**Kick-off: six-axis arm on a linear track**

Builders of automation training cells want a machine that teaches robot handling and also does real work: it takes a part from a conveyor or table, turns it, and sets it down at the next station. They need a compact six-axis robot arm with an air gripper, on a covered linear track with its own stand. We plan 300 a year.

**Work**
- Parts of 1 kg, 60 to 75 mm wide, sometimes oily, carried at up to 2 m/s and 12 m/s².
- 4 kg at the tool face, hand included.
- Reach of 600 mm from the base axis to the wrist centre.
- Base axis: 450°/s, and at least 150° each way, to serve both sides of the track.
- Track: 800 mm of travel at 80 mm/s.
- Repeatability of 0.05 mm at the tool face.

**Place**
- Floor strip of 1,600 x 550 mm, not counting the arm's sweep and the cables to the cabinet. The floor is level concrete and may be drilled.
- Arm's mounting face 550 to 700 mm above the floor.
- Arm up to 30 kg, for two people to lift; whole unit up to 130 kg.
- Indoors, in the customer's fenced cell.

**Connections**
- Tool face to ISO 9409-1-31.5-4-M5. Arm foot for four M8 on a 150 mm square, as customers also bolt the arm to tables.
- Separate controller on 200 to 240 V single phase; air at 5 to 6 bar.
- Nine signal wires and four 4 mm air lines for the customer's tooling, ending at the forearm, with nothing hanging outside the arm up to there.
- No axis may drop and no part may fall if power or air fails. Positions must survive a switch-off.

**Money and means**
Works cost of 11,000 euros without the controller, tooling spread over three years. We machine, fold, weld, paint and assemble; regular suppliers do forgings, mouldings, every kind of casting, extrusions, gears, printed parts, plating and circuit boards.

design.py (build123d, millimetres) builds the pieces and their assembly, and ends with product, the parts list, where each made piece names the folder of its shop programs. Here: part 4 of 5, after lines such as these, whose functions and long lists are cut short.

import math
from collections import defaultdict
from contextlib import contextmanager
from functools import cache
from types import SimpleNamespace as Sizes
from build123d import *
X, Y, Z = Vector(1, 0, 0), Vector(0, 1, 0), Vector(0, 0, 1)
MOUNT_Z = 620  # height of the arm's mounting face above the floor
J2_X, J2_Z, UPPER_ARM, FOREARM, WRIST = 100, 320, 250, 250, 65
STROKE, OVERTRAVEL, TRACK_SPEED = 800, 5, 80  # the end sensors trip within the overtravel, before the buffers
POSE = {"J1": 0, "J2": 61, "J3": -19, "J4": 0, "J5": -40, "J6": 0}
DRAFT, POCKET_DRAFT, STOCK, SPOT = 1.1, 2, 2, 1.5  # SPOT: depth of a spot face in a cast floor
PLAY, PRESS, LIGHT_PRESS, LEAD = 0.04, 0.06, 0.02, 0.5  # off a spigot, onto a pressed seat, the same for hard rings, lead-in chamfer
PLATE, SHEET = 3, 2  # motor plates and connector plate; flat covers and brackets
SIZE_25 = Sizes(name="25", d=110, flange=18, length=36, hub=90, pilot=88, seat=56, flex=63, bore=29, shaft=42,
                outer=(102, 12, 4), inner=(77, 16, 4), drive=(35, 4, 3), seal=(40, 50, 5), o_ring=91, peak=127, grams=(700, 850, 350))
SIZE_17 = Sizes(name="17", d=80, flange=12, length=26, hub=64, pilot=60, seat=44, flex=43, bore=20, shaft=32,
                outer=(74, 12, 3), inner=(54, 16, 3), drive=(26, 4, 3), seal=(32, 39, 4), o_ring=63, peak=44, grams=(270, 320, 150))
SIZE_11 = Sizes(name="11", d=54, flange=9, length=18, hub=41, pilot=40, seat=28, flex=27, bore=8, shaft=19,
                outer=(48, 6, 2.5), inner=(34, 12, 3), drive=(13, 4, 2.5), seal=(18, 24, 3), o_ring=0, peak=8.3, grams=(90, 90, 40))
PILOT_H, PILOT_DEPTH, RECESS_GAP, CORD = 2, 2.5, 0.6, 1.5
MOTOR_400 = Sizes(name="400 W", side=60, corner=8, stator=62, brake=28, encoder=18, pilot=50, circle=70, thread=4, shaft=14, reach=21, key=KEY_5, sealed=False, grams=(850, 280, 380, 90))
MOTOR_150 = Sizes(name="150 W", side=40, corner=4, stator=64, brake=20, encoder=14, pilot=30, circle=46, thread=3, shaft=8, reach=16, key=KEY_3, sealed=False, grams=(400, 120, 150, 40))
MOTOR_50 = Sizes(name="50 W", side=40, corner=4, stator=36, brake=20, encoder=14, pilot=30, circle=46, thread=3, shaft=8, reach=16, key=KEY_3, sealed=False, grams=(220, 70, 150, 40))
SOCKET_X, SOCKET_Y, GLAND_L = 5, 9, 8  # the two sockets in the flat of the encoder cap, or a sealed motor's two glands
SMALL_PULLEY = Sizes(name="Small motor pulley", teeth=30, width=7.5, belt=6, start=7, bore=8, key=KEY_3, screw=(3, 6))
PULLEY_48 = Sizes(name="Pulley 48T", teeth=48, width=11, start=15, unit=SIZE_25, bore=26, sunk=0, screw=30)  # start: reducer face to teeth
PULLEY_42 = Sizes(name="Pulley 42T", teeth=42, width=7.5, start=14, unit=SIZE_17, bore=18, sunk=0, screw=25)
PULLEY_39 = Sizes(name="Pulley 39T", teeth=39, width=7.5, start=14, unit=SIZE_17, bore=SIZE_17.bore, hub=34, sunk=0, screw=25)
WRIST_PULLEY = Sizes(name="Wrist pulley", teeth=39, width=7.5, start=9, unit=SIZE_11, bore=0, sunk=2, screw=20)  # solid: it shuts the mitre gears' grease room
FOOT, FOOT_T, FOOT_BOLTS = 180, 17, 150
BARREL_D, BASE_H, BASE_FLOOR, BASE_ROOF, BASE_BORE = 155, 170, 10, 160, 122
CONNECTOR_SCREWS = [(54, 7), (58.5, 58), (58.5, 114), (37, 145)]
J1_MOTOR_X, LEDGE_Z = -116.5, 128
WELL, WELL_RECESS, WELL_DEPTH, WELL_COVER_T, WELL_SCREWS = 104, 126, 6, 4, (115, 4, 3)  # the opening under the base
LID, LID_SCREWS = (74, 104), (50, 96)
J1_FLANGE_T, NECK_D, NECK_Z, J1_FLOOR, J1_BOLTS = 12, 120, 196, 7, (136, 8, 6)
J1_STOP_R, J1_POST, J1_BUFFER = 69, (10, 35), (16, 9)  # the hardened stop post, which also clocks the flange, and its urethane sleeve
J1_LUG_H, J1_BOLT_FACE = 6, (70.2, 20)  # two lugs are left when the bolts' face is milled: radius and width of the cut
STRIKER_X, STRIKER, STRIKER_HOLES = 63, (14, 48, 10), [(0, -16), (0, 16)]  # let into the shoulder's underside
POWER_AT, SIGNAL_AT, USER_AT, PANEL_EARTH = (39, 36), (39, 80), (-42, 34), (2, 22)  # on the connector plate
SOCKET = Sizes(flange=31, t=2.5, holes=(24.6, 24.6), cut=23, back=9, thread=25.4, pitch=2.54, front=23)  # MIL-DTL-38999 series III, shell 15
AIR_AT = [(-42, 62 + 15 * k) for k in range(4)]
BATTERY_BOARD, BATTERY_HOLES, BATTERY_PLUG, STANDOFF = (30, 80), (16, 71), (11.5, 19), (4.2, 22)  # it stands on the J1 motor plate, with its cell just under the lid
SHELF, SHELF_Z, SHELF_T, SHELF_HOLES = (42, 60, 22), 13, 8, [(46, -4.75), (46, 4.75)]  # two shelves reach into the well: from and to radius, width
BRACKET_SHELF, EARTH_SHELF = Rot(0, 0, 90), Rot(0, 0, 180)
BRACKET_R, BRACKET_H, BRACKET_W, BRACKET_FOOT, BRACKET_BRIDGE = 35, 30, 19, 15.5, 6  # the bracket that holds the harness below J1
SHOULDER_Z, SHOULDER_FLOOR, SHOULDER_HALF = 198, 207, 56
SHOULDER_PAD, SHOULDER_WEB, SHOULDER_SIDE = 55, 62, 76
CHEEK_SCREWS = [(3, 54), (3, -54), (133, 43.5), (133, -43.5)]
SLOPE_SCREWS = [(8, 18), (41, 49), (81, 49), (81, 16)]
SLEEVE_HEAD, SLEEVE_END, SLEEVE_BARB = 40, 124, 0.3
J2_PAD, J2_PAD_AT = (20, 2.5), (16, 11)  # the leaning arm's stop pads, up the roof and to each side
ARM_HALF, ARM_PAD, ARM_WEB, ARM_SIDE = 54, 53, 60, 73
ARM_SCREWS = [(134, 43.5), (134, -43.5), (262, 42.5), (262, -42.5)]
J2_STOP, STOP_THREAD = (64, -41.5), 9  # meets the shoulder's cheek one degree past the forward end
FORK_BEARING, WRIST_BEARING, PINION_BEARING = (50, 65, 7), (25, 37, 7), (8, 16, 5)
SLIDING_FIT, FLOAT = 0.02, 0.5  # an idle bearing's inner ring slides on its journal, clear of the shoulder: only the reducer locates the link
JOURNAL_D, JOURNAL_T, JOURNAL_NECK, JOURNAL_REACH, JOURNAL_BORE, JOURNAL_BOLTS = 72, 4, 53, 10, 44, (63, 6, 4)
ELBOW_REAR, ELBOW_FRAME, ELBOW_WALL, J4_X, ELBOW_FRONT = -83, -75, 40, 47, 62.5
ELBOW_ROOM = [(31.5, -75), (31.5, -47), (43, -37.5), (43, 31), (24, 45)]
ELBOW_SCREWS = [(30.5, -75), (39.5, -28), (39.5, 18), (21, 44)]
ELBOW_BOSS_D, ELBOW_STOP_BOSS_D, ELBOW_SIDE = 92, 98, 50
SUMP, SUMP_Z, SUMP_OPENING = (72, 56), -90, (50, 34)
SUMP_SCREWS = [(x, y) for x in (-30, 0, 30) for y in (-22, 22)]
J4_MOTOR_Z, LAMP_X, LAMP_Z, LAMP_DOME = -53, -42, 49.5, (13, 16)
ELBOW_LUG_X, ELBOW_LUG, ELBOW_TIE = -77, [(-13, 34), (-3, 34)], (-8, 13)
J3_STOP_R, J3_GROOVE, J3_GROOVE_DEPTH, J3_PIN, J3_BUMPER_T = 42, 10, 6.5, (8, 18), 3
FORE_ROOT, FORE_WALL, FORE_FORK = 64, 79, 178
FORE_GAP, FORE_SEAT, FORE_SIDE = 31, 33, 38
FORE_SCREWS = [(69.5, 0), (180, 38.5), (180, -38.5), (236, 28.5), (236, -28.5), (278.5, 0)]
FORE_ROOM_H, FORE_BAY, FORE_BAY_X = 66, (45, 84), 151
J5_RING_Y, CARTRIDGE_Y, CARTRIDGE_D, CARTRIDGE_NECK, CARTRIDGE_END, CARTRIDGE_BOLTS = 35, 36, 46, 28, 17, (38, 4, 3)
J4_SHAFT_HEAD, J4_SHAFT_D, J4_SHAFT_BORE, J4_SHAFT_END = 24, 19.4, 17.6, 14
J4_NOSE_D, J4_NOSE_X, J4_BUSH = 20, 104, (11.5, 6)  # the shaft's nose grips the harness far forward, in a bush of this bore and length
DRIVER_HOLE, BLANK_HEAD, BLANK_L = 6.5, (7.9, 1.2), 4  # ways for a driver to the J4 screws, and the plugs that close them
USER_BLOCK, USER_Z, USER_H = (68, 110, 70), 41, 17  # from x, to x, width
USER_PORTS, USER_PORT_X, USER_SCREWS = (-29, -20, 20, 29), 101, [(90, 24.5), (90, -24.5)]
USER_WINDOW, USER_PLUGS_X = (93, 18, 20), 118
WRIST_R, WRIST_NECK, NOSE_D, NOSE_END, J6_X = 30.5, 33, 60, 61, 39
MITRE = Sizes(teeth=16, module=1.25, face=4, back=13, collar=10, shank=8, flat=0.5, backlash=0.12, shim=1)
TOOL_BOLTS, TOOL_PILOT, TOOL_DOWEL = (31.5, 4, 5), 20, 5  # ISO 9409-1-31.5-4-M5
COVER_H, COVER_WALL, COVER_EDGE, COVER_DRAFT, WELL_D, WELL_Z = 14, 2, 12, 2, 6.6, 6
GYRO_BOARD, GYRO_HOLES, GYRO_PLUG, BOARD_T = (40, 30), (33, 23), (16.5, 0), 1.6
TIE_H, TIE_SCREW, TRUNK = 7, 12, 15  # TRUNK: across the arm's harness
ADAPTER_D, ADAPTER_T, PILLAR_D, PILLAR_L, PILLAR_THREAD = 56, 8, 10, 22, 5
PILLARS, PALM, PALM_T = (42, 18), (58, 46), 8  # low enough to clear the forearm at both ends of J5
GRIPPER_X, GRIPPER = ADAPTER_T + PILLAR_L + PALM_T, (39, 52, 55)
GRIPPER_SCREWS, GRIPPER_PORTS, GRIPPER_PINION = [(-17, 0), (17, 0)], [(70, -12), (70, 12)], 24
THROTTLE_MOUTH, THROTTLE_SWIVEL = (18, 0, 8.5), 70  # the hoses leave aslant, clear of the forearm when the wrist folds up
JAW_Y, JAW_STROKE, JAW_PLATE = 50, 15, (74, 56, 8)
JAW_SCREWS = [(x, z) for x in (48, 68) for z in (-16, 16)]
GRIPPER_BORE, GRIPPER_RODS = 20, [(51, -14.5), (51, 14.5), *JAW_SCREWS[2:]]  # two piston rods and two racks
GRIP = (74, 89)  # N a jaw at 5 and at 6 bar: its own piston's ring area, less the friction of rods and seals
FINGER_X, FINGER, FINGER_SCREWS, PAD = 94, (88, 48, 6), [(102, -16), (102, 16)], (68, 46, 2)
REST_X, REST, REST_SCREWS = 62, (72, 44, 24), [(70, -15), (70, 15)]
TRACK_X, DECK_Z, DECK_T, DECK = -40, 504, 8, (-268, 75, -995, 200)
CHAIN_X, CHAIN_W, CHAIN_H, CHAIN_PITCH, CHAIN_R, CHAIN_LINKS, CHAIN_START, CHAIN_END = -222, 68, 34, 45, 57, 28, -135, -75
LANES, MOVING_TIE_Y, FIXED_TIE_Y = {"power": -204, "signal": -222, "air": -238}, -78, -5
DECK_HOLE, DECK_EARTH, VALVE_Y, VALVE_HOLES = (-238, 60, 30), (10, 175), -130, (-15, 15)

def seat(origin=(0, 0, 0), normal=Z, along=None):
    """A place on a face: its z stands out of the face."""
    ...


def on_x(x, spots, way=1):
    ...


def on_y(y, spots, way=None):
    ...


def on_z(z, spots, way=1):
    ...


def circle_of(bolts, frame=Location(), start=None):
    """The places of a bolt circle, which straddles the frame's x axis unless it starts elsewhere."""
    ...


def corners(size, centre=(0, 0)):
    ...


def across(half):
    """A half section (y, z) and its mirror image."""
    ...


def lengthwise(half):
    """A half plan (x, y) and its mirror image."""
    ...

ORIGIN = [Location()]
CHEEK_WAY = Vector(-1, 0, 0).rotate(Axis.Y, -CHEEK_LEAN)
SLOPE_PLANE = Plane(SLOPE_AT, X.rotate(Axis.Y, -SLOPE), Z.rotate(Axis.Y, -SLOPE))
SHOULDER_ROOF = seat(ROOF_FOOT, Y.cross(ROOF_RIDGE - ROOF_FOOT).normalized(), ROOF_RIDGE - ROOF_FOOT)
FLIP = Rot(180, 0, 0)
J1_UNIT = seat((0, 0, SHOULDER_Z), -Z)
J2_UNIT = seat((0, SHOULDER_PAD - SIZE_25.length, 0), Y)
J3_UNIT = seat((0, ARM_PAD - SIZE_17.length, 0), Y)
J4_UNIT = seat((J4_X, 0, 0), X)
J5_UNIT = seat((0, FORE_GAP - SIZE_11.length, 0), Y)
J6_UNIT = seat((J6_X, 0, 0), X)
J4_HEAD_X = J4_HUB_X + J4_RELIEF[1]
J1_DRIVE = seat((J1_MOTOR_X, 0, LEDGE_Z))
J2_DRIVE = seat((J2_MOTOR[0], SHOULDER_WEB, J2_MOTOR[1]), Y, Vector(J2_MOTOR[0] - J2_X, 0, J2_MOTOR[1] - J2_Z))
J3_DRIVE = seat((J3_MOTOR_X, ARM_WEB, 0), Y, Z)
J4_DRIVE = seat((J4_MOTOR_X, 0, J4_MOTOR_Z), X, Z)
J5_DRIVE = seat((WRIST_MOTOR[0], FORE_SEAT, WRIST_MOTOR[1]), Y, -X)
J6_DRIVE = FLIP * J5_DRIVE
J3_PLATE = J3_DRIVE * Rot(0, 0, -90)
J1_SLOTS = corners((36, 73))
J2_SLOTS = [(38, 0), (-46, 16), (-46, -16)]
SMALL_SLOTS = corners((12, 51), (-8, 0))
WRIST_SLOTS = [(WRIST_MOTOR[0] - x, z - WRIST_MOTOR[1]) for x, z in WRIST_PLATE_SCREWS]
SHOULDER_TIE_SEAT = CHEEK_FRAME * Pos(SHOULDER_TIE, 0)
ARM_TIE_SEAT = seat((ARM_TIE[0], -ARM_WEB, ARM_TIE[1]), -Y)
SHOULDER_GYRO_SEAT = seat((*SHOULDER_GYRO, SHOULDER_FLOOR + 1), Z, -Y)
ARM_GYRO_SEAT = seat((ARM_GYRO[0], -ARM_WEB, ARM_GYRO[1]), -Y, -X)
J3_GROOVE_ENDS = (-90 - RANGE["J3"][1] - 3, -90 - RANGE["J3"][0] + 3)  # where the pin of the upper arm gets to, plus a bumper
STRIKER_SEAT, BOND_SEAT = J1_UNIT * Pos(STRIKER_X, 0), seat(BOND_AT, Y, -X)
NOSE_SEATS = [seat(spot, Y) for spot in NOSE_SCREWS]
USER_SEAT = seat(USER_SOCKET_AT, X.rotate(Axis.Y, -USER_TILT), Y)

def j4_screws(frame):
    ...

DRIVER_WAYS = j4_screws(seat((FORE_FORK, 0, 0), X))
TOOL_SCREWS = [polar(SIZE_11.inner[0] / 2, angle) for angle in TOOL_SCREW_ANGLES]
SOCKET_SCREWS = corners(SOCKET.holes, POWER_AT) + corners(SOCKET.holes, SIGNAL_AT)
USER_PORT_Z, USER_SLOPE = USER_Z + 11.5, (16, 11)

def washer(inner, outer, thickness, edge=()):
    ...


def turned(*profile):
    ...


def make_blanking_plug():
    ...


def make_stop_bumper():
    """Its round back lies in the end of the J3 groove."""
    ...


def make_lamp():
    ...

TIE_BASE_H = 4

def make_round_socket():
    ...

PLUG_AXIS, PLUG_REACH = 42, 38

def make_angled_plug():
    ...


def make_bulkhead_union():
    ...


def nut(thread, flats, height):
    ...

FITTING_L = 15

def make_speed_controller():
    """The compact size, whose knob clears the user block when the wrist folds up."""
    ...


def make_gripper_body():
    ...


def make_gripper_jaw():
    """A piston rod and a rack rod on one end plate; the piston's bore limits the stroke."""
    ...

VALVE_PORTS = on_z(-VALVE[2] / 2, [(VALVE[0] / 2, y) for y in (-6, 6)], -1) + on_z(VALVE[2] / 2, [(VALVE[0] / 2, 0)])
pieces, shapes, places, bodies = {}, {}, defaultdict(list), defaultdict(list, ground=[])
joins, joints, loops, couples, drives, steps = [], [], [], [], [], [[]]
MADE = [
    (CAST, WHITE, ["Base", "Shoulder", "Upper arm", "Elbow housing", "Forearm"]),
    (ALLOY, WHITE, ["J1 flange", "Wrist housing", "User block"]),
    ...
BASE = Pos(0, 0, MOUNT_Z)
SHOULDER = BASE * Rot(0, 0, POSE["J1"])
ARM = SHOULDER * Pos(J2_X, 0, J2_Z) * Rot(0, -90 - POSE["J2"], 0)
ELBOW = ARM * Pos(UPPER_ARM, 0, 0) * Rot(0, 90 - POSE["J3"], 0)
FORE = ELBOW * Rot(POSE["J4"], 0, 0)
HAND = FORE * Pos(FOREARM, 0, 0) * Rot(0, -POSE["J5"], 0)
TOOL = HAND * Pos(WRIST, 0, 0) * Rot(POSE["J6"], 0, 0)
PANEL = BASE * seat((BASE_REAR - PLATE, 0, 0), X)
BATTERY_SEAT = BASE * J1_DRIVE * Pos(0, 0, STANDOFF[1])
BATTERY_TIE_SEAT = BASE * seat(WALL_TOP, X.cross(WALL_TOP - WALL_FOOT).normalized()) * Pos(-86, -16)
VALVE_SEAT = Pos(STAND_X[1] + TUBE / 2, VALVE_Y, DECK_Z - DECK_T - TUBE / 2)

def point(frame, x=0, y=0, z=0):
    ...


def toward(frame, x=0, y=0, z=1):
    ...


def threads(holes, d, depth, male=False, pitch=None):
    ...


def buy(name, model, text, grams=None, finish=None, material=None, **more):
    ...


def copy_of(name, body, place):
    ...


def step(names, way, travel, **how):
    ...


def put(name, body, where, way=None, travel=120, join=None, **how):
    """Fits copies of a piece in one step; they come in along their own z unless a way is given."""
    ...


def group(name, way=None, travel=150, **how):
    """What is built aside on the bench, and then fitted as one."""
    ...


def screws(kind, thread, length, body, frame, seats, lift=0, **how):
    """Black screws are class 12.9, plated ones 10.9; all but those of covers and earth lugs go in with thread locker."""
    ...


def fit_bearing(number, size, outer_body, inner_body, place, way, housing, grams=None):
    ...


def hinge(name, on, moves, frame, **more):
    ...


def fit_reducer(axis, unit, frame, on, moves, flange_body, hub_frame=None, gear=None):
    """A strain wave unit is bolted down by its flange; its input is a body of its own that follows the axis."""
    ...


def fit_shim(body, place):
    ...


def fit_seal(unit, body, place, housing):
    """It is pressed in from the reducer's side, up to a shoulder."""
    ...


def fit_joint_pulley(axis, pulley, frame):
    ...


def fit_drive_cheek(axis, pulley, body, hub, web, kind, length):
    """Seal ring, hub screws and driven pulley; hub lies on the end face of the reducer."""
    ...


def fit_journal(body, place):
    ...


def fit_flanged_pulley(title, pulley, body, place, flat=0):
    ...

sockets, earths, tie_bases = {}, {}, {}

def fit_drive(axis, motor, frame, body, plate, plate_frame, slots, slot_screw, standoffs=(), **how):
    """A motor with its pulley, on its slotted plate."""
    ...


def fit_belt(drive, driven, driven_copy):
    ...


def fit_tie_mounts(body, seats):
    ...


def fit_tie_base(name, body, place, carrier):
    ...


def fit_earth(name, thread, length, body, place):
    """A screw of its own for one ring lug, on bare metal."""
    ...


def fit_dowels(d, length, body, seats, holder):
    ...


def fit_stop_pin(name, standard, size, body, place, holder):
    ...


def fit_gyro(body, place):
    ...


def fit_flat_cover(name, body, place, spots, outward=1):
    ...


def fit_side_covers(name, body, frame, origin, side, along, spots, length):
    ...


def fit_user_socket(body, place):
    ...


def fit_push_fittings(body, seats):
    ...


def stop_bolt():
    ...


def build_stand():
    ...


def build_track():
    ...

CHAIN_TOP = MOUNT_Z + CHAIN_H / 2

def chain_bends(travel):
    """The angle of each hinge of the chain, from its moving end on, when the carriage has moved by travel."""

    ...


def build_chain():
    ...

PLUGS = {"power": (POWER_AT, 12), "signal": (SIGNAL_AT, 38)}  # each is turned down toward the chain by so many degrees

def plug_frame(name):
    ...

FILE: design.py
def build_base():
    fit_tie_base("battery tie", "carriage", BATTERY_TIE_SEAT, put("Base", "carriage", BASE))
    hub, lug = SHOULDER * J1_UNIT * Pos(0, 0, SIZE_25.length), BASE * Pos(-J1_STOP_R, 0, BASE_H + J1_FLANGE_T + J1_LUG_H)
    with group("J1 flange with its stop", Z, 120):
        flange = put("J1 flange", "carriage", BASE)
        fit_seal(SIZE_25, "carriage", hub * Pos(0, 0, LEAD), flange)
        post = fit_stop_pin("J1 stop post", "ISO 8734", J1_POST, "carriage", lug * Pos(0, 0, J1_BUFFER[1] - J1_POST[1]), flange)
        put(buy("Stop sleeve", lambda: washer(J1_POST[0] + 0.1, *J1_BUFFER), "urethane sleeve {} x {} x {}, 95 Shore A".format(J1_POST[0], *J1_BUFFER), None, "black rubber", "TPU"), "carriage", lug, join=(post, "glue"))
    screws("Hex bolt", 6, 20, "carriage", BASE, circle_of(J1_BOLTS), BASE_H + J1_FLANGE_T)
    drive = fit_drive("J1", MOTOR_400, BASE * J1_DRIVE, "carriage", "J1 motor plate", BASE * J1_DRIVE, on_z(PLATE, J1_SLOTS), ("Screw", 4, 10), corners(BATTERY_HOLES))
    with group("shoulder", Z):
        casting = put("Shoulder", "shoulder", SHOULDER)
        put("J1 sleeve", "shoulder", SHOULDER * Pos(0, 0, SHOULDER_Z + 3), -Z, join=(casting, "press"))
        pad = buy("Stop pad", lambda: turned((0, 0), (J2_PAD[0], 0), J2_PAD, (0, J2_PAD[1])), "self-adhesive urethane pad {} x {}".format(*J2_PAD), None, "black rubber", "TPU")
        for way in (1, -1):
            put(pad, "shoulder", SHOULDER * SHOULDER_ROOF * Rot(-way * DRAFT, 0, 0) * Pos(J2_PAD_AT[0], way * J2_PAD_AT[1]), join=(casting, "glue"))
        fit_reducer("J1", SIZE_25, SHOULDER * J1_UNIT, "carriage", "shoulder", "shoulder")
        put("J1 striker", "shoulder", SHOULDER * STRIKER_SEAT)
        screws("Countersunk screw", 5, 20, "shoulder", SHOULDER * STRIKER_SEAT, on_z(0, STRIKER_HOLES))
        fit_gyro("shoulder", SHOULDER * SHOULDER_GYRO_SEAT)
        fit_tie_mounts("shoulder", [SHOULDER * SHOULDER_TIE_SEAT])
    screws("Screw", 4, 16, "carriage", hub, circle_of(SIZE_25.inner), J1_FLOOR)
    fit_belt(drive, PULLEY_48, fit_joint_pulley("J1", PULLEY_48, hub))
    put("Battery board", "carriage", BATTERY_SEAT, travel=60)
    screws("Screw", 3, 6, "carriage", BATTERY_SEAT, on_z(BOARD_T, corners(BATTERY_HOLES)))
    put("Base cable bracket", "carriage", BASE * BRACKET_SHELF * seat((BRACKET_R, 0, SHELF_Z - SHEET), X, Z), -Z)
    screws("Screw", 4, 10, "carriage", BASE * BRACKET_SHELF, on_z(SHELF_Z - SHEET, SHELF_HOLES, -1))


def close_base():
    with group("connector plate", -X):
        put("Connector plate", "carriage", PANEL)
        for name, spot in (("Power", POWER_AT), ("Signal", SIGNAL_AT)):
            put(buy(f"{name} socket", make_round_socket, f"round flange socket D38999 15-35, 37 pins of 5 A, 400 V, {name.lower()} keying", 45, "nickel"), "carriage", PANEL * Pos(*spot) * FLIP)
        screws("Screw", 3, 6, "carriage", PANEL, on_z(-SOCKET.t, SOCKET_SCREWS, -1))
        fit_earth("plate earth", 3, 5, "carriage", PANEL * Pos(*PANEL_EARTH, PLATE))
        fit_user_socket("carriage", PANEL * Pos(*USER_AT) * FLIP * Rot(0, 0, 90))
        put(buy("Bulkhead union", make_bulkhead_union, "push-in bulkhead union for 4 mm tube", 12, "nickel", "brass C360", threads=threads(ORIGIN, 10, 13, True, 1)),
            "carriage", [PANEL * place for place in on_z(0, AIR_AT, -1)])
        put(buy("Bulkhead nut", lambda: nut(10, 12, 3), "bulkhead nut M10 x 1", None, "nickel", "brass C360", threads=threads([Pos(0, 0, 3)], 10, 3, pitch=1)),
            "carriage", [PANEL * place for place in on_z(PLATE, AIR_AT)])
    screws("Screw", 3, 8, "carriage", PANEL, on_z(0, across(CONNECTOR_SCREWS), -1))
    floor = BASE * Pos(0, 0, WELL_DEPTH)
    for name, spot in zip(("motor earth", "earth"), SHELF_HOLES):
        fit_earth(name, 4, 8, "carriage", BASE * EARTH_SHELF * seat((*spot, SHELF_Z), -Z, -X))
    fit_earth("bond", 4, 8, "carriage", BASE * BOND_SEAT)
    put("Base bottom cover", "carriage", floor * Pos(0, 0, -WELL_COVER_T), -Z)
    screws("Button screw", 3, 8, "carriage", floor * FLIP, circle_of(WELL_SCREWS), WELL_COVER_T)


def build_upper_arm():
    with group("upper arm", toward(ARM, 1, 0, -1), 250):
        casting = put("Upper arm", "upper arm", ARM)
        fit_bearing(6810, FORK_BEARING, "upper arm", "shoulder", ARM * seat((0, JOURNAL_REACH - SHOULDER_WEB, 0), Y), toward(ARM, 0, -1, 0), casting, (32, 20))
        fit_reducer("J2", SIZE_25, ARM * J2_UNIT, "shoulder", "upper arm", "upper arm", SHOULDER * Pos(J2_X, 0, J2_Z) * J2_UNIT)
        put(stop_bolt(), "upper arm", ARM * on_y(ARM_HALF, [J2_STOP])[0])
        fit_gyro("upper arm", ARM * ARM_GYRO_SEAT)
        fit_tie_mounts("upper arm", [ARM * ARM_TIE_SEAT])
    driven = fit_drive_cheek("J2", PULLEY_48, "shoulder", SHOULDER * seat((J2_X, SHOULDER_PAD, J2_Z), Y), SHOULDER_WEB - SHOULDER_PAD, "Screw", 18)
    fit_journal("shoulder", SHOULDER * seat((J2_X, -SHOULDER_WEB, J2_Z), -Y) * Rot(0, 0, 30))
    drive = fit_drive("J2", MOTOR_400, SHOULDER * J2_DRIVE, "shoulder", "J2 motor plate", SHOULDER * J2_DRIVE, on_z(PLATE, J2_SLOTS), ("Screw", 4, 10))
    fit_belt(drive, PULLEY_48, driven)


def build_elbow():
    with group("elbow", toward(ARM, 1, 0, 0), 250):
        casting = put("Elbow housing", "elbow", ELBOW)
        fit_bearing(6810, FORK_BEARING, "elbow", "upper arm", ELBOW * seat((0, JOURNAL_REACH - ARM_WEB, 0), Y), toward(ELBOW, 0, -1, 0), casting, (32, 20))
        floor = ELBOW * seat((0, J3_GROOVE_DEPTH - ELBOW_SIDE, 0), -Y)
        put(buy("Stop bumper", make_stop_bumper, "urethane D-section bumper 9 x 3, 95 Shore A", None, "#d9a441 rubber", "TPU"), "elbow",
            [floor * Rot(0, 0, angle) * Pos(J3_STOP_R, 0) * Rot(0, 0, turn) for angle, turn in zip(J3_GROOVE_ENDS, (-90, 90))], join=(casting, "glue"))
        screws("Button screw", 4, 5, "elbow", ELBOW, NOSE_SEATS)
        fit_reducer("J3", SIZE_17, ELBOW * J3_UNIT, "upper arm", "elbow", "elbow", ARM * Pos(UPPER_ARM, 0, 0) * J3_UNIT)
        fit_reducer("J4", SIZE_17, ELBOW * J4_UNIT, "elbow", "forearm", "elbow")
        driven = fit_joint_pulley("J4", PULLEY_39, ELBOW * J4_UNIT * Pos(0, 0, -PILOT_H) * FLIP)
        way_in = [[v * length for v in toward(ELBOW, *way)] for way, length in (((-1, 0, 0), 80), ((0, 0, 1), 45), ((-1, 0, 0), 80))]
        drive = fit_drive("J4", MOTOR_50, ELBOW * J4_DRIVE, "elbow", "Small motor plate", ELBOW * J4_DRIVE, on_z(0, SMALL_SLOTS, -1), ("Screw", 4, 10), path=way_in)
        fit_belt(drive, PULLEY_39, driven)
        fit_flat_cover("Elbow bottom cover", "elbow", ELBOW * seat((0, 0, SUMP_Z), -Z), SUMP_SCREWS)
        put(buy("Lamp", make_lamp, "domed LED panel lamp M8, amber, 24 V 20 mA", 6, "#f0602a plastic",
                threads=threads(ORIGIN, 8, 9, True, 1)), "elbow", ELBOW * Pos(LAMP_X, 0, LAMP_Z))
        put(buy("Lamp nut", lambda: nut(8, 13, 4), "ISO4035 M8x1"), "elbow", ELBOW * Pos(LAMP_X, 0, ELBOW_ROOM[-1][1] - 4),
            path=[[v * length for v in toward(ELBOW, *way)] for way, length in (((0, 0, -1), 30), ((-1, 0, 0), 80))])
        fit_flat_cover("Elbow cable bracket", "elbow", ELBOW * seat((ELBOW_LUG_X - SHEET, 0, 0), X), ELBOW_LUG, -1)
    driven = fit_drive_cheek("J3", PULLEY_42, "upper arm", ARM * seat((UPPER_ARM, ARM_PAD, 0), Y), ARM_WEB - ARM_PAD, "Screw", 16)
    fit_journal("upper arm", ARM * seat((UPPER_ARM, -ARM_WEB, 0), -Y))
    fit_stop_pin("J3 stop pin", "ISO 8735 with pulling thread", J3_PIN, "upper arm", ARM * seat((UPPER_ARM - J3_STOP_R, J3_GROOVE_DEPTH - ELBOW_SIDE - FLOAT, 0), -Y), "Upper arm-1")
    drive = fit_drive("J3", MOTOR_150, ARM * J3_DRIVE, "upper arm", "Small motor plate", ARM * J3_PLATE, on_z(PLATE, SMALL_SLOTS), ("Button screw", 4, 10))
    fit_belt(drive, PULLEY_42, driven)


USER_FACE = FORE * USER_SEAT
INNER_PORTS = [FORE * place for place in on_z(USER_Z, [(USER_PORT_X, y) for y in USER_PORTS], -1)]
OUTER_PORTS = [FORE * place for place in on_x(USER_BLOCK[1], [(y, USER_PORT_Z) for y in USER_PORTS])]

def build_forearm():
    forward, idle = toward(FORE, 1, 0, 0), FORE * seat((FOREARM, 0, 0), -Y)
    with group("forearm", forward):
        casting = put("Forearm", "forearm", FORE)
        shaft = put("J4 shaft", "forearm", FORE * seat((J4_HEAD_X, 0, 0), X), toward(FORE, -1, 0, 0), join=(casting, "press"))
        put(buy("Cable bush", lambda: washer(J4_BUSH[0], J4_SHAFT_BORE, J4_BUSH[1]), f"split cable bush {J4_BUSH[0]} x {J4_SHAFT_BORE}", None, "black rubber", "rubber NBR"), "forearm", FORE * seat((J4_NOSE_X - J4_BUSH[1], 0, 0), X), travel=20, join=(shaft, "press"))  # drawn as squeezed
    screws("Screw", 3, 12, "forearm", FORE * seat((FORE_WALL, 0, 0), X), j4_screws(Location()))
    blank = buy("Blanking plug", make_blanking_plug, f"ribbed rubber blanking plug for a {DRIVER_HOLE} mm hole", None, "#e9e6dc rubber", "rubber NBR")
    put(blank, "forearm", [FORE * way for way in DRIVER_WAYS], travel=20, join=(casting, "press"))
    way_in = [list(Vector(point(FORE, *move)) - FORE.position) for move in ((-66, 0, 0), (0, 14, -6), (-60, 0, 0))]
    put("J4 cable guide", "forearm", FORE * seat((J4_SHAFT_END, 0, 0), X), join=(shaft, "press"), path=way_in)
    with group("wrist", forward):
        housing = put("Wrist housing", "wrist", HAND)
        fit_bearing(6805, WRIST_BEARING, "wrist", "forearm", HAND * seat((0, 0.5 - WRIST_R, 0), Y), toward(idle), housing)
        fit_reducer("J5", SIZE_11, HAND * J5_UNIT, "forearm", "wrist", "wrist", FORE * Pos(FOREARM, 0, 0) * J5_UNIT)
        gear = copy_of("Mitre gear", "J6 input", HAND * seat(normal=X))
        fit_reducer("J6", SIZE_11, HAND * J6_UNIT, "wrist", "tool", "wrist", gear=gear)
        face = TOOL * seat(normal=X)
        with group("tool flange with its dowel", toward(face), 120):
            flange = put("Tool flange", "tool", face)
            fit_dowels(TOOL_DOWEL, 12, "tool", face * Pos(TOOL_BOLTS[0] / 2, 0, -7), flange)
        screws("Screw", 3, 10, "tool", face, on_z(-4, TOOL_SCREWS))
    driven = fit_drive_cheek("J5", WRIST_PULLEY, "forearm", FORE * seat((FOREARM, FORE_GAP, 0), Y), J5_RING_Y - FORE_GAP, "Button screw", 12)
    meshing = HAND * seat(normal=-Y) * Rot(0, 0, 180 / MITRE.teeth)
    with group("pinion cartridge", toward(idle)):
        cartridge = put("Pinion cartridge", "forearm", idle * Pos(0, 0, CARTRIDGE_Y))
        front = fit_bearing(688, PINION_BEARING, "forearm", "J6 pinion", idle * Pos(0, 0, CARTRIDGE_END), toward(idle, z=-1), cartridge)
        fit_shim("J6 pinion", idle * Pos(0, 0, CARTRIDGE_END) * FLIP)
        # A tube through the empty rear seat backs the inner ring while the pinion goes in; the rear bearing follows, pushed by both rings, with the pinion's head on the anvil
        pinion = put("Mitre pinion", "J6 pinion", meshing, toward(idle, z=-1))
        rear = fit_bearing(688, PINION_BEARING, "forearm", "J6 pinion", idle * Pos(0, 0, FORE_SIDE - PINION_BEARING[2]), toward(idle), cartridge)
        joins.extend([inner, pinion, "press"] for inner in (front, rear))
        fit_shim("J6 pinion", idle * Pos(0, 0, FORE_SIDE))
        pinion_pulley = fit_flanged_pulley("J6 pinion", SMALL_PULLEY, "J6 pinion", meshing * Pos(0, 0, FORE_SEAT + SMALL_PULLEY.start) * Rot(0, 0, -90), MITRE.flat)
    screws("Button screw", 3, 6, "forearm", idle, circle_of(CARTRIDGE_BOLTS), FORE_SIDE)
    hinge("J6 pinion", "wrist", "J6 pinion", idle * Pos(0, 0, CARTRIDGE_Y))
    couples.append({"follows": "J6 pinion", "drive": "J6 input", "ratio": -1, "between": [pinion, gear]})
    for axis, frame, wheel, wheel_copy in (("J5", J5_DRIVE, WRIST_PULLEY, driven), ("J6", J6_DRIVE, SMALL_PULLEY, pinion_pulley)):
        drive = fit_drive(axis, MOTOR_50, FORE * frame, "forearm", "Wrist motor plate", FORE * frame, on_z(PLATE, WRIST_SLOTS), ("Screw", 3, 8))
        fit_belt(drive, wheel, wheel_copy)
    fit_tie_base("user plugs", "forearm", FORE * seat((USER_PLUGS_X, 0, FORE_ROOM_H / 2), -Z, -Y), casting)
    with group("user block", toward(FORE)):
        put("User block", "forearm", FORE)
        fit_push_fittings("forearm", INNER_PORTS)
        fit_push_fittings("forearm", OUTER_PORTS)
        fit_user_socket("forearm", USER_FACE)
    screws("Screw", 3, 18, "forearm", FORE, on_z(USER_Z + USER_H - 4, USER_SCREWS))


def close_arm():
    fit_flat_cover("Base lid", "carriage", BASE * Pos(J1_MOTOR_X, 0, BASE_H), corners(LID_SCREWS))
    fit_flat_cover("Shoulder rear cover", "shoulder", SHOULDER * SLOPE_PLANE.location, lengthwise(SLOPE_SCREWS))
    fit_flat_cover("Elbow rear cover", "elbow", ELBOW * seat((ELBOW_REAR - SHEET, 0, 0), X), across(ELBOW_SCREWS), -1)
    fit_side_covers("Shoulder cover", "shoulder", SHOULDER, (J2_X, J2_Z), SHOULDER_SIDE, CHEEK_WAY, CHEEK_SCREWS, 12)
    fit_side_covers("Upper arm cover", "upper arm", ARM, (0, 0), ARM_SIDE, X, ARM_SCREWS, 12)
    fit_side_covers("Forearm cover", "forearm", FORE, (0, 0), FORE_SIDE, X, FORE_SCREWS, 10)
    fit_tie_base("hose tie", "forearm", FORE * seat((FOREARM + 7, -FORE_SIDE - COVER_H, -6), -Y, X - Z), "Forearm cover-2")


THROTTLES = [TOOL * seat((x, y, GRIPPER[2] / 2), Z, -X) * Rot(Z=THROTTLE_SWIVEL) for x, y in GRIPPER_PORTS]


def build_gripper():
    face, text = TOOL * seat(normal=X), f"wide-opening parallel gripper with twin air cylinder, bore {GRIPPER_BORE}, stroke {2 * JAW_STROKE}, jaws tied by rack and pinion"
    put("Gripper adapter", "tool", face)
    screws("Screw", 5, 14, "tool", face, circle_of(TOOL_BOLTS), ADAPTER_T)
    put("Pillar", "tool", [face * place for place in on_z(ADAPTER_T, corners(PILLARS))])
    put("Palm plate", "tool", face * Pos(0, 0, GRIPPER_X - PALM_T))
    screws("Screw", PILLAR_THREAD, 10, "tool", face, on_z(GRIPPER_X - 5.2, corners(PILLARS)))
    tapped = threads(on_z(GRIPPER[2] / 2, GRIPPER_PORTS), 5, 5) + threads(on_z(-GRIPPER[2] / 2, REST_SCREWS, -1), 4, 7)
    body = copy_of(buy("Gripper body", make_gripper_body, text, 330, "aluminium", threads=tapped), "tool", TOOL)
    sides = {"jaw": TOOL, "second jaw": TOOL * FLIP}
    jaws = [copy_of(buy("Gripper jaw", make_gripper_jaw, text, 110, "steel", threads=threads(on_y(JAW_Y, JAW_SCREWS), 5, 8.5)), name, frame) for name, frame in sides.items()]
    middle = face * Pos(0, 0, JAW_SCREWS[2][0])
    pinion = copy_of(buy("Gripper pinion", lambda: turned((0, -4), (GRIPPER_PINION - 0.1, -4), (GRIPPER_PINION - 0.1, 4), (0, 4)), text, 25, "steel"), "gripper pinion", middle)
    step([body, *jaws, pinion], toward(face), 80)
    screws("Screw", 5, 45, "tool", face, on_z(GRIPPER_X + GRIPPER[0], GRIPPER_SCREWS))
    put(buy("Speed controller", make_speed_controller, "elbow speed controller M5 for 4 mm tube, 25 high with its needle open", 9, "nickel", "brass C360", threads=threads(ORIGIN, 5, 3.5, True)), "tool", THROTTLES)
    under = TOOL * seat((0, 0, -GRIPPER[2] / 2), -Z)
    put("Work rest", "tool", under)
    screws("Screw", 4, 25, "tool", under, on_z(REST[2] - 5, REST_SCREWS))
    for name, frame in sides.items():
        outer, inner = frame * seat((0, JAW_Y, 0), Y), frame * seat((0, JAW_Y, 0), -Y)
        with group(f"{name} with finger", toward(outer)):
            put("Jaw plate", name, outer)
            finger = put("Finger", name, inner)
            screws("Countersunk screw", 5, 12, name, inner, on_z(FINGER[2], FINGER_SCREWS))
            put("Finger pad", name, inner * Pos(0, 0, FINGER[2]), join=(finger, "glue"))
        screws("Button screw", 5, 16, name, outer, on_z(JAW_PLATE[2], JAW_SCREWS))
        joints.append({"name": name, "type": "slide", "on": "tool", "moves": name, "at": point(frame, GRIPPER_RODS[1][0], 0, GRIPPER_RODS[1][1]), "axis": toward(inner), "range": [0, JAW_STROKE]})
    hinge("gripper pinion", "tool", "gripper pinion", middle)
    rack = -math.radians(GRIPPER_PINION / 2)
    couples.append({"follows": "gripper pinion", "drive": "jaw", "ratio": 1 / rack, "between": [pinion, jaws[0]], "unit": True})
    couples.append({"follows": "second jaw", "drive": "gripper pinion", "ratio": rack, "between": [jaws[1], pinion], "unit": True})
    drives.append({"joint": "jaw", "by": [body, jaws[0]], "rated": 2 * GRIP[0], "peak": 2 * GRIP[1], "speed": 100})


def build_all():
    for material, finish, names in MADE:
        for name in names:
            folder = name.lower().replace(" ", "_")
            pieces[name], shapes[name] = {"folder": folder, "material": material, "finish": finish}, globals()["make_" + folder]()
    build_stand()
    build_track()
    with group("arm", Z, 300):
        build_base()
        build_upper_arm()
        build_elbow()
        build_forearm()
        close_base()
        close_arm()
    for way in (-1, 1):
        feet, way_in = on_z(FOOT_T, [spot for spot in corners((FOOT_BOLTS, FOOT_BOLTS)) if spot[1] * way > 0]), [[0, 0, 40], [0, way * 80, 0]]
        put(buy("Washer M8", lambda: washer(8.4, 16, 1.6), "ISO7089 M8"), "carriage", [BASE * place for place in feet], path=way_in)
        screws("Screw", 8, 35, "carriage", BASE, feet, 1.6, path=way_in)
    build_gripper()
    build_chain()
    for name in PLUGS:
        pieces[f"{name.title()} socket"]["threads"] = threads([Pos(0, 0, SOCKET.front)], SOCKET.thread, 15, True, SOCKET.pitch)
        put(buy(f"{name.title()} plug", make_angled_plug, f"angled round plug D38999 15-35, {name} keying", 70, "black paint",
                threads=threads([Pos(0, 0, SOCKET.front)], SOCKET.thread, 14, pitch=SOCKET.pitch)), "carriage", plug_frame(name), travel=20)


def copies(name):
    return [place * shapes[name] for place in places[name]]


def stance(track=0, jaw=0, **angles):
    return {"track": track, "jaw": jaw, **{axis: angles.get(axis, drawn) - drawn for axis, drawn in POSE.items()}}


def ride(start, end):
    """The carriage runs at its rated speed and the chain rolls with it, while the arm eases from one stance to the next."""
    run, drawn, moves = end["track"] - start["track"], chain_bends(0), []
    count = round(abs(run) / 10)
    for k in range(1, count + 1):
        y, eased = start["track"] + run * k / count, (1 - math.cos(math.pi * k / count)) / 2
        arm = {axis: round(start[axis] + eased * (end[axis] - start[axis]), 3) for axis in POSE}
        links = {f"chain {n}": round(a - b, 3) for n, (a, b) in enumerate(zip(chain_bends(y), drawn), 1)}
        moves.append({"move": {"track": y, **arm, **links}, "seconds": abs(run) / count / TRACK_SPEED, "steady": True})
    return moves


def work_cycle():
    """It picks a part from the table at its right, turns it half round on the way along the track, sets it down and comes home."""
    pick, carry = stance(J1=25, J2=-15, J3=-15, J5=-60, J6=25), stance(-120, J2=15, J3=0, J4=90, J5=-30, J6=-90)
    place = stance(-240, J1=-40, J2=-30, J3=5, J5=-65, J6=140)
    return [{"move": pick, "seconds": 0.9}, {"move": {"jaw": JAW_STROKE}, "seconds": 0.25}, *ride(pick, carry), *ride(carry, place),
            {"move": {"jaw": 0}, "seconds": 0.25}, *ride(place, stance())]


# ================================================================ Wiring
# The controller and the track's servo driver stand in a cabinet of their own, on single-phase 200 to 240 V behind a 15 A breaker and an earth leakage trip.
#   Motor phases, 200 V: controller's six drivers > power cable > J1, J2 (2.8 A, 8.4 for a second), J3 (1.4 A), J4 to J6 (0.6 A); track driver > its own cable (2.8 A)
#   24 V, fused 2.5 A: controller's six brake outputs and its lamp output > power cable (1.82 A in all)
#   24 V, each fused 1 A: track driver > its brake (0.3 A); PLC > the valve's two coils (1 W, pulsed); PLC > three track sensors
#   5 V, seven outputs limited to 0.5 A each: controller > signal cable > six encoders and the two gyro boards, each on an RS-485 pair; track driver > its encoder
#     The wrist's encoders lose 0.13 V at 0.12 A, with 3 m of cable between stand and cabinet
#   3.6 V: battery board under the base lid > six encoders; the cell is changed from above, with the controller's 5 V on
#   Earth: cabinet's bar > 2.5 mm2 bond through the chain > base casting; beside it a core of each motor cable > base casting > connector plate and each motor's frame; track driver > stand
#   Screens: signal socket > drain of each data cable > encoder's frame pin or gyro board's mounting pads; the signal 0 V meets earth only in the controller
#   The cabinet's two-channel stop circuit cuts the 200 V of all seven drivers and drops the brakes.
#   The gripper holds without power or air: the valve's detent keeps its last position, and the non-return fitting keeps the pressure.
#   The robot has no guards of its own: it works inside the cell's fence, whose gate is in the stop circuit.
ROUND_PLUG = "M23 37"
USER_WIRE, CHANNEL_AMPS, GYRO_PAIR = "AWG28 PTFE flex violet", 0.12, ("GYRO_A", "GYRO_B")
# Each channel has five pins in a row: 5 V, 0 V, the data pair and its screen
CHANNELS = [*(("signal", 5 * k + 1, f"{axis} encoder", (f"{axis}_SD+", f"{axis}_SD-")) for k, axis in enumerate(POSE)), ("signal", 31, "shoulder gyro", GYRO_PAIR)]


def end(copy, by, frame, at=(0, 0, 0), out=(0, 0, 1), **more):
    return {"on": copy, "by": by, "at": point(frame, *at), "out": toward(frame, *out), **more}


def hold(frame, at, along, **more):
    return {"at": point(frame, *at), "along": toward(frame, *along), **more}


def via(frame, *spots):
    return [point(frame, *spot) for spot in spots]


def open_end(x):
    """Where a cable goes on along the floor to the cabinet."""
    return {"by": "open", "at": [x, DECK[3] + 130, 9], "out": [0, -1, 0]}


def motor_ends(name, shaft, plugs=("Micro-Fit 2x3", "JST GH 7")):
    copy, frame = sockets[shaft]
    return {f"{name} {use}": end(copy, by, frame, (0, y, 0), (1, 0, 0), row=toward(frame, 0, 1, 0), keyed="label sleeve and branch length")
            for use, by, y in zip(("power", "encoder"), plugs, (SOCKET_Y, -SOCKET_Y))}


def earth_end(name):
    copy, lug, place = earths[name]
    return end(copy, lug, place, out=(1, 0, 0), row=toward(place))


def tied(name, d):
    copy, place = tie_bases[name]
    return hold(place, (0, 0, TIE_BASE_H + d / 2), (1, 0, 0), tie=copy)


def hose(start, finish):
    return {"kind": "blue PU hose", "d": 4, "from": start, "to": finish}


def user_plug(way, **more):
    """One half of the plug pair that is tied under the forearm's roof; it passes the J4 shaft."""
    copy, place = tie_bases["user plugs"]
    return end(copy, "DF11 10", place, (0, 0, TIE_BASE_H + 2.6), (way, 0, 0), row=toward(place, 0, 1, 0), **more)


def data_cable(start, first, finish, nets):
    """A thin screened pair, on a channel's third to fifth pins."""
    cores = [[net, str(first + k), str(k + 1), colour] for k, (net, colour) in enumerate(zip((*nets, "SCREEN"), ("blue", "white", "screen")), 2)]
    return {"kind": "2x0.08 screened PTFE robot cable", "d": 2.4, "from": start, "to": finish, "cores": cores}


def supply_wires(start, first, finish):
    return [[net, f"{start}.{first + k}", f"{finish}.{k + 1}", f"AWG26 PTFE flex {colour}", CHANNEL_AMPS] for k, (net, colour) in enumerate((("+5V", "brown"), ("GND", "black")))]


def arm_circuits():
    wires = [*(["PE", f"power.{pin}", "earth.1", "AWG22 PTFE green-yellow"] for pin in (28, 29, 30)),
             *(["PE", f"{lug} earth.1", "PE splice.1", "AWG18 PTFE green-yellow"] for lug in ("motor", "plate")),
             ["+24V", "power.27", "24V splice.1", "AWG22 PTFE red", 1.82], ["+24V", "24V splice.1", "lamp.1", "AWG26 PTFE flex red", 0.02], ["LAMP", "power.26", "lamp.2", "AWG26 PTFE flex orange", 0.02]]
    channels = [*CHANNELS, ("shoulder gyro", 6, "arm gyro", GYRO_PAIR)]
    wires += [wire for *way, _ in channels for wire in supply_wires(*way)]
    for k, (axis, amps) in enumerate(zip(POSE, (2.8, 2.8, 1.4, 0.6, 0.6, 0.6))):
        size, plug = f"AWG{22 if amps > 2 else 24} PTFE flex 600 V", f"{axis} power"
        wires += [[f"{axis}_{phase}", f"power.{4 * k + n}", f"{plug}.{n}", f"{size} {colour}", amps] for n, (phase, colour) in enumerate(zip("UVW", ("red", "white", "black")), 1)]
        wires += [["PE", "PE splice.1", f"{plug}.4", f"{size} green-yellow"], ["+24V", "24V splice.1", f"{plug}.5", "AWG26 PTFE flex red", 0.3],
                  [f"{axis}_BRAKE", f"power.{4 * k + 4}", f"{plug}.6", "AWG26 PTFE flex yellow", 0.3],
                  [f"BAT{k + 1}", f"battery.{2 * k + 1}", f"{axis} encoder.6", "AWG28 PTFE flex orange"], ["GND", f"battery.{2 * k + 2}", f"{axis} encoder.7", "AWG28 PTFE flex grey"]]
    wires += [[f"USER{n}", f"user in.{n}", f"user out.{n}", USER_WIRE, 0.5] for n in range(1, 10)]
    return {"wires": wires, "cables": [data_cable(*channel) for channel in channels] + [hose(f"air in {n}", f"air out {n}") for n in range(1, 5)]}


def arm_harness():
    """From service loops behind the connector plate in a coil up the hollow J1, along the idle cheeks through both journals, and in a wide coil to the J4 shaft.
    Between the ties the wires lie loose and greased, so that each twists on its own."""
    ends = {
        "power": end("Connector plate-1", ROUND_PLUG, PANEL, (*POWER_AT, SOCKET.back), drawn="Power socket-1", amps=5),
        "signal": end("Connector plate-1", ROUND_PLUG, PANEL, (*SIGNAL_AT, SOCKET.back), drawn="Signal socket-1", amps=5),
        "user in": end("Connector plate-1", "D-sub 9", PANEL, (*USER_AT, 4), drawn="User socket-2"),
        "user out": user_plug(-1),
        "battery": {"board": "Battery board-1", "ref": "J1"},
        "shoulder gyro": {"board": "Gyro board-1", "ref": "J1"},
        "arm gyro": {"board": "Gyro board-2", "ref": "J1"},
        "lamp": end("Lamp-1", "solder", ELBOW, (LAMP_X, 0, LAMP_Z - 9), (0, 0, -1), row=[0, 1, 0], pitch=3),
        **{name: earth_end(name) for name in ("earth", "motor earth", "plate earth")},
        "PE splice": hold(BASE, (-66, 40, 16), (1, 0, 0), by="splice", body="carriage"),
        "24V splice": hold(BASE, (-52, 46, 40), (1, 0, 0), by="splice", body="carriage"),
    }
    for axis in POSE:
        ends |= motor_ends(axis, f"{axis} motor")
    for n, (spot, port) in enumerate(zip(AIR_AT, INNER_PORTS), 1):
        ends |= {f"air in {n}": end(f"Bulkhead union-{n}", "fitting", PANEL, (*spot, 13)), f"air out {n}": end(f"Push fitting-{n + 2}", "fitting", port, (0, 0, FITTING_L))}
    holds = {
        "power fork": hold(BASE, (-104, 44, 32), (1, 0, 0)),
        "signal fork": hold(BASE, (-104, 44, 66), (1, 0, -0.5)),
        "battery tie": tied("battery tie", 4),
        "air fork": hold(BASE, (-88, -44, 48), (1, 0, -0.7)),
        "base tie": hold(BASE * BRACKET_SHELF, (BRACKET_R - TRUNK / 2 - 1, 0, SHELF_Z - SHEET + BRACKET_H - BRACKET_BRIDGE / 2), (0, -1, 0), tie="Base cable bracket-1"),
        "shoulder fork": hold(SHOULDER, (-12, -1, 219), (-0.6, -0.1, 0.8)),
        "shoulder tie": hold(SHOULDER * SHOULDER_TIE_SEAT, (0, 0, TIE_H + TRUNK / 2), (1, 0, 0), tie="Tie mount-7"),
        "arm fork": hold(ARM, (84, -44, -24), (1, -1.1, 1)),
        "arm tie": hold(ARM * ARM_TIE_SEAT, (0, 0, TIE_H + TRUNK / 2 - 1), (1, 0, 0), tie="Tie mount-8"),
        "elbow tie": hold(ELBOW, (ELBOW_LUG_X + TRUNK / 2 + 1, *ELBOW_TIE), (0, -1, 0), tie="Elbow cable bracket-1"),
        "forearm bush": hold(FORE, (J4_NOSE_X - J4_BUSH[1] / 2, 0, 0), (1, 0, 0), by="Cable bush-1"),
    }
    runs = [
        ["power", 125, *via(BASE, (-128, 37, 34), (-116, 40, 45), (-127, 47, 56), (-139, 51, 44), (-126, 48, 31)), "power fork"],
        ["power fork", 45, "PE splice"],
        ["power fork", 55, "24V splice"],
        ["power fork", 135, *via(BASE, (-55, 32, 22), (-20, 12, 14)), "earth"],
        ["PE splice", 70, *via(BASE, (-30, 22, 13)), "motor earth"],
        ["plate earth", 180, *via(BASE, (-152, 24, 17), (-134, 50, 14), (-116, 40, 14), (-118, 16, 14), (-98, 16, 14), (-90, 37, 15)), "PE splice"],
        ["power fork", 95, *via(BASE, (-78, 40, 30), (-68, 24, 28), (-80, 10, 28)), "J1 power"],
        ["power fork", 110, *via(BASE, (-50, 34, 32)), "base tie"],
        ["signal", 175, *via(BASE, (-122, 37, 80), (-104, 38, 97), (-122, 44, 114), (-141, 51, 95), (-130, 50, 71)), "signal fork"],
        ["battery", 125, *via(BASE, (-80, 30, 153), (-64, 44, 134), (-64, 50, 112)), "battery tie", 90, *via(BASE, (-114, 54, 99), (-122, 51, 78)), "signal fork"],
        ["signal fork", 145, *via(BASE, (-68, 36, 52), (-54, 10, 40), (-76, -9, 29)), "J1 encoder"],
        ["signal fork", 115, *via(BASE, (-50, 38, 50)), "base tie"],
        ["user in", 100, *via(BASE, (-124, -44, 16)), "air fork"],
        ["air in 1", 82, *via(BASE, (-122, -52, 72)), "air fork"],
        ["air in 2", 90, *via(BASE, (-120, -37, 84)), "air fork"],
        ["air in 3", 100, *via(BASE, (-116, -50, 94)), "air fork"],
        ["air in 4", 112, *via(BASE, (-112, -40, 104)), "air fork"],
        ["air fork", 135, *via(BASE, (-50, -32, 34), (-34, 0, 34), (-24, 22, 37)), "base tie"],
        ["base tie", 345, *via(BASE, (36, 18, 40), (44, -14, 46), (18, -40, 55), (-18, -32, 66), (-24, -6, 82), (-6, 2, 104), (0, 0, SLEEVE_END), (0, 0, SHOULDER_Z - 10)), "shoulder fork"],
        ["shoulder fork", 80, *via(SHOULDER, (-28, -14, 236), (-20, -34, 238)), "J2 power"],
        ["shoulder fork", 110, *via(SHOULDER, (-30, -10, 230), (-30, -32, 220), (-8, -39, 220)), "J2 encoder"],
        ["shoulder fork", 125, *via(SHOULDER, (-34, -6, 243), (-53, -28, 247), (-54, -42, 229)), "shoulder gyro"],
        ["shoulder fork", 160, *via(SHOULDER, (-28, -16, 244), (-23, -44, 256), (-4, -68, 260), (22, -76, 266)), "shoulder tie"],
        ["shoulder tie", 235, *via(SHOULDER, (80, -78, 305), (103, -62, 322)), *via(ARM, (-5, -34, 3), (0, -6, 6), (22, 1, -14), (50, -16, -36)), "arm fork"],
        ["arm fork", 115, *via(ARM, (92, -48, -18), (96, -54, 14), (102, -42, 32)), "J3 power"],
        ["arm fork", 125, *via(ARM, (88, -54, -14), (87, -62, 16), (87, -46, 32)), "J3 encoder"],
        ["arm fork", 115, *via(ARM, (98, -56, -14), (114, -68, 14)), "arm gyro"],
        ["arm fork", 82, *via(ARM, (98, -58, -17), (122, -73, -19)), "arm tie"],
        ["arm tie", 290, *via(ARM, (200, -75, -20), (244, -77, -21), (262, -69, -5), (253, -50, 3)), *via(ELBOW, (0, -28, -2), (-12, -9, -8), (-31, 7, -12), (-53, 16, -4), (-68, 6, 10)), "elbow tie"],
        ["elbow tie", 85, *via(ELBOW, (-64, -24, 2), (-50, -14, -16)), "J4 power"],
        ["elbow tie", 100, *via(ELBOW, (-62, -24, 0), (-50, -2, -16)), "J4 encoder"],
        ["elbow tie", 70, *via(ELBOW, (-60, -22, 14), (-46, -8, 22)), "lamp"],
        ["elbow tie", 395, *via(ELBOW, (-68, -31, 4), (-62, -34, -22), (-62, -17, -44), (-66, 12, -46), (-74, 32, -25), (-74, 33, 5), (-59, 19, 28), (-32, 1, 30), (-5, -3, 9), (J4_SHAFT_END, 0, 0)), "forearm bush"],
        ["forearm bush", 60, *via(FORE, (120, -16, 8)), "J5 power"],
        ["forearm bush", 70, *via(FORE, (123, -17, 15)), "J5 encoder"],
        ["forearm bush", 60, *via(FORE, (120, 16, -8)), "J6 power"],
        ["forearm bush", 70, *via(FORE, (123, 17, -15)), "J6 encoder"],
        ["forearm bush", 62, *via(FORE, (117, 8, 5), (119, 18, 18)), "user out"],
        ["forearm bush", 115, *via(FORE, (123, -10, -8), (118, -26, -20), (102, -31, -6)), "air out 1"],
        ["forearm bush", 120, *via(FORE, (123, -5, -11), (115, -16, -26), (100, -21, -10)), "air out 2"],
        ["forearm bush", 120, *via(FORE, (123, 5, -11), (115, 16, -26), (100, 21, -10)), "air out 3"],
        ["forearm bush", 115, *via(FORE, (123, 10, -8), (118, 26, -20), (102, 31, -6)), "air out 4"],
    ]
    return {"name": "Arm", "after": "@user block", "ends": ends, "holds": holds, "runs": runs, **arm_circuits()}


def user_lead():
    """With this pair and the motors' plugs parted, the arm's harness draws back through J4, and the forearm and the J4 belt come off."""
    ends = {"socket": end("User block-1", "D-sub 9", USER_FACE, (0, 0, -4), (0, 0, -1), drawn="User socket-1"), "plug": user_plug(1, mates="Arm.user out")}
    return {"name": "User lead", "after": "@user block", "ends": ends, "runs": [["socket", 72, *via(FORE, (90, 0, 39), (96, -3, 25), (111, -14, 24)), "plug"]],
            "wires": [[f"USER{n}", f"plug.{n}", f"socket.{n}", USER_WIRE, 0.5] for n in range(1, 10)]}


def gripper_hoses():
    """Two hoses pass the wrist outside, wrapped together, with a spare loop for J5 and J6."""
    ends = {}
    for n in (1, 2):
        ends |= {f"port {n}": end(f"Push fitting-{n + 6}", "fitting", OUTER_PORTS[n - 1], (0, 0, FITTING_L)),
                 f"throttle {n}": end(f"Speed controller-{n}", "fitting", THROTTLES[n - 1], THROTTLE_MOUTH, (1, 0, 0))}
    side = -FORE_SIDE - COVER_H - 7
    holds = {"wrap": hold(FORE, (201, -45, 52), (1, -0.7, -0.8)), "hose tie": tied("hose tie", 9)}
    loop = lambda out: via(FORE, *((x, side - y - out, z) for x, y, z in ((273, 4, -32), (250, 10, -52), (212, 15, -40), (199, 18, -10), (224, 20, 6), (258, 20, -2), (300, 12, -10))))
    runs = [
        ["port 1", 85, *via(FORE, (165, -33, 62)), "wrap"],
        ["port 2", 90, *via(FORE, (165, -26, 64)), "wrap"],
        {"via": ["wrap", 88, *via(FORE, (226, side - 2, 24)), "hose tie"], "cover": "spiral"},
        ["hose tie", 460, *loop(0), *via(TOOL, (26, -56, 36)), "throttle 1"],
        ["hose tie", 480, *loop(5), *via(TOOL, (14, -54, 42), (42, -30, 44)), "throttle 2"],
    ]
    return {"name": "Gripper air", "ends": ends, "holds": holds, "runs": runs, "cables": [hose(f"port {n}", f"throttle {n}") for n in (1, 2)]}


def chain_lane(lane, d):
    """The ties at both ends of the chain, and the run between them."""
    x, number, lift = LANES[lane], list(LANES).index(lane) + 1, TIE_H + d / 2
    bend = CHAIN_START - (CHAIN_LINKS * CHAIN_PITCH - math.pi * CHAIN_R + CHAIN_START - CHAIN_END) / 2
    holds = {"moving tie": hold(Location(), (x, MOVING_TIE_Y, MOUNT_Z + lift), (0, -1, 0), tie=f"Tie mount-{number + 3}"),
             "fixed tie": hold(Location(), (x, FIXED_TIE_Y, DECK_Z + lift), (0, -1, 0), tie=f"Tie mount-{number}")}
    loop = [[x, bend, CHAIN_TOP], [x, bend - CHAIN_R, CHAIN_TOP - CHAIN_R], [x, bend, CHAIN_TOP - 2 * CHAIN_R]]
    return holds, {"via": ["moving tie", CHAIN_RUN, *loop, "fixed tie"], "chain": True}


CHAIN_RUN = CHAIN_LINKS * CHAIN_PITCH + MOVING_TIE_Y - CHAIN_START + FIXED_TIE_Y - CHAIN_END


def controller_cable(name, cables, bundle, length):
    """Several thin cables share one plug, as the chain bends too tightly for one thick one."""
    holds, chain = chain_lane(name, bundle)
    ends = {"plug": end(f"{name.title()} socket-1", ROUND_PLUG, plug_frame(name), (PLUG_REACH, 0, PLUG_AXIS), (1, 0, 0), drawn=f"{name.title()} plug-1", keyed="insert keyed for " + name),
            "controller": open_end(LANES[name])}
    runs = [["plug", length, "moving tie"], chain, ["fixed tie", 785, *via(Pos(LANES[name], DECK[3], DECK_Z), (0, -10, 16), (0, 45, -20), (0, 60, -250)), "controller"]]
    return {"name": f"{name.title()} cable", "ends": ends, "holds": holds, "runs": runs, "cables": [{"kind": kind, "d": d, "from": "plug", "to": "controller"} for kind, d in cables]}


def power_cable():
    """A screened cable with an earth core for each two motors, one for brakes and lamp, and the base's own earth bond."""
    harness = controller_cable("power", [("7x0.34 screened robot cable", 6.8)] * 3 + [("8x0.25 robot cable", 6.2)], 16.6, 84)
    harness["ends"]["bond"], harness["holds"]["bond tie"] = earth_end("bond"), tied("bond tie", 3.7)
    harness["runs"][-1] = {"via": harness["runs"][-1], "cover": "ties"}
    harness["runs"].append(["bond", 92, "bond tie", 195, *via(BASE, (-188, 56, 6), (-194, -20, 6)), "moving tie"])
    return harness | {"wires": [["PE", "controller.1", "bond.1", "2.5 mm2 flex green-yellow"]]}


def signal_cable():
    """A screened cable of seven twisted data pairs, and two of thick cores that bring each channel its 5 V."""
    harness = controller_cable("signal", [("14x0.08 screened robot cable", 5.5)] + [("8x0.34 robot cable", 6.8)] * 2, 13.6, 108)
    data, *supplies = (cable.setdefault("cores", []) for cable in harness["cables"])
    for k, (_, first, _, pair) in enumerate(CHANNELS):
        cores = [[net, str(pin), str(pin), colour, CHANNEL_AMPS] for pin, (net, colour) in enumerate(zip(("+5V", "GND", *pair), ("red", "black", "blue", "white")), first)]
        supplies[k // 4] += cores[:2]
        data += cores[2:]
    data.append(["SCREEN", "5", "5", "screen"])  # linked in the plug to the other channels' screen pins
    harness["runs"][-1] = {"via": harness["runs"][-1], "cover": "ties"}
    return harness


def track_air():
    holds, chain = chain_lane("air", 7)
    holds |= {"base fork": hold(BASE, (LANES["air"], -52, 16), (0, -1, -0.4)), "valve fork": hold(VALVE_SEAT, (22, 60, -70), (0, -1, -0.3))}
    ends = {}
    for n in (1, 2):
        ends |= {f"base {n}": end(f"Bulkhead union-{n}", "fitting", PANEL, (*AIR_AT[n - 1], -12), (0, 0, -1)),
                 f"valve {n}": end(f"Push fitting-{n}", "fitting", VALVE_SEAT * VALVE_PORTS[n - 1], (0, 0, FITTING_L))}
    x, y = DECK_HOLE[:2]
    runs = [
        ["base 1", 115, *via(BASE, (-205, -32, 60), (-230, -22, 38)), "base fork"],
        ["base 2", 130, *via(BASE, (-208, -30, 72), (-234, -18, 42)), "base fork"],
        ["base fork", 27, "moving tie"],
        chain,
        ["fixed tie", 575, [x, y, DECK_Z - 4], [x + 60, y + 15, 440], [40, y, 440], [104, 20, 440], "valve fork"],
        ["valve fork", 90, "valve 1"],
        ["valve fork", 80, "valve 2"],
    ]
    return {"name": "Track air", "ends": ends, "holds": holds, "runs": runs, "cables": [hose(f"valve {n}", f"base {n}") for n in (1, 2)]}
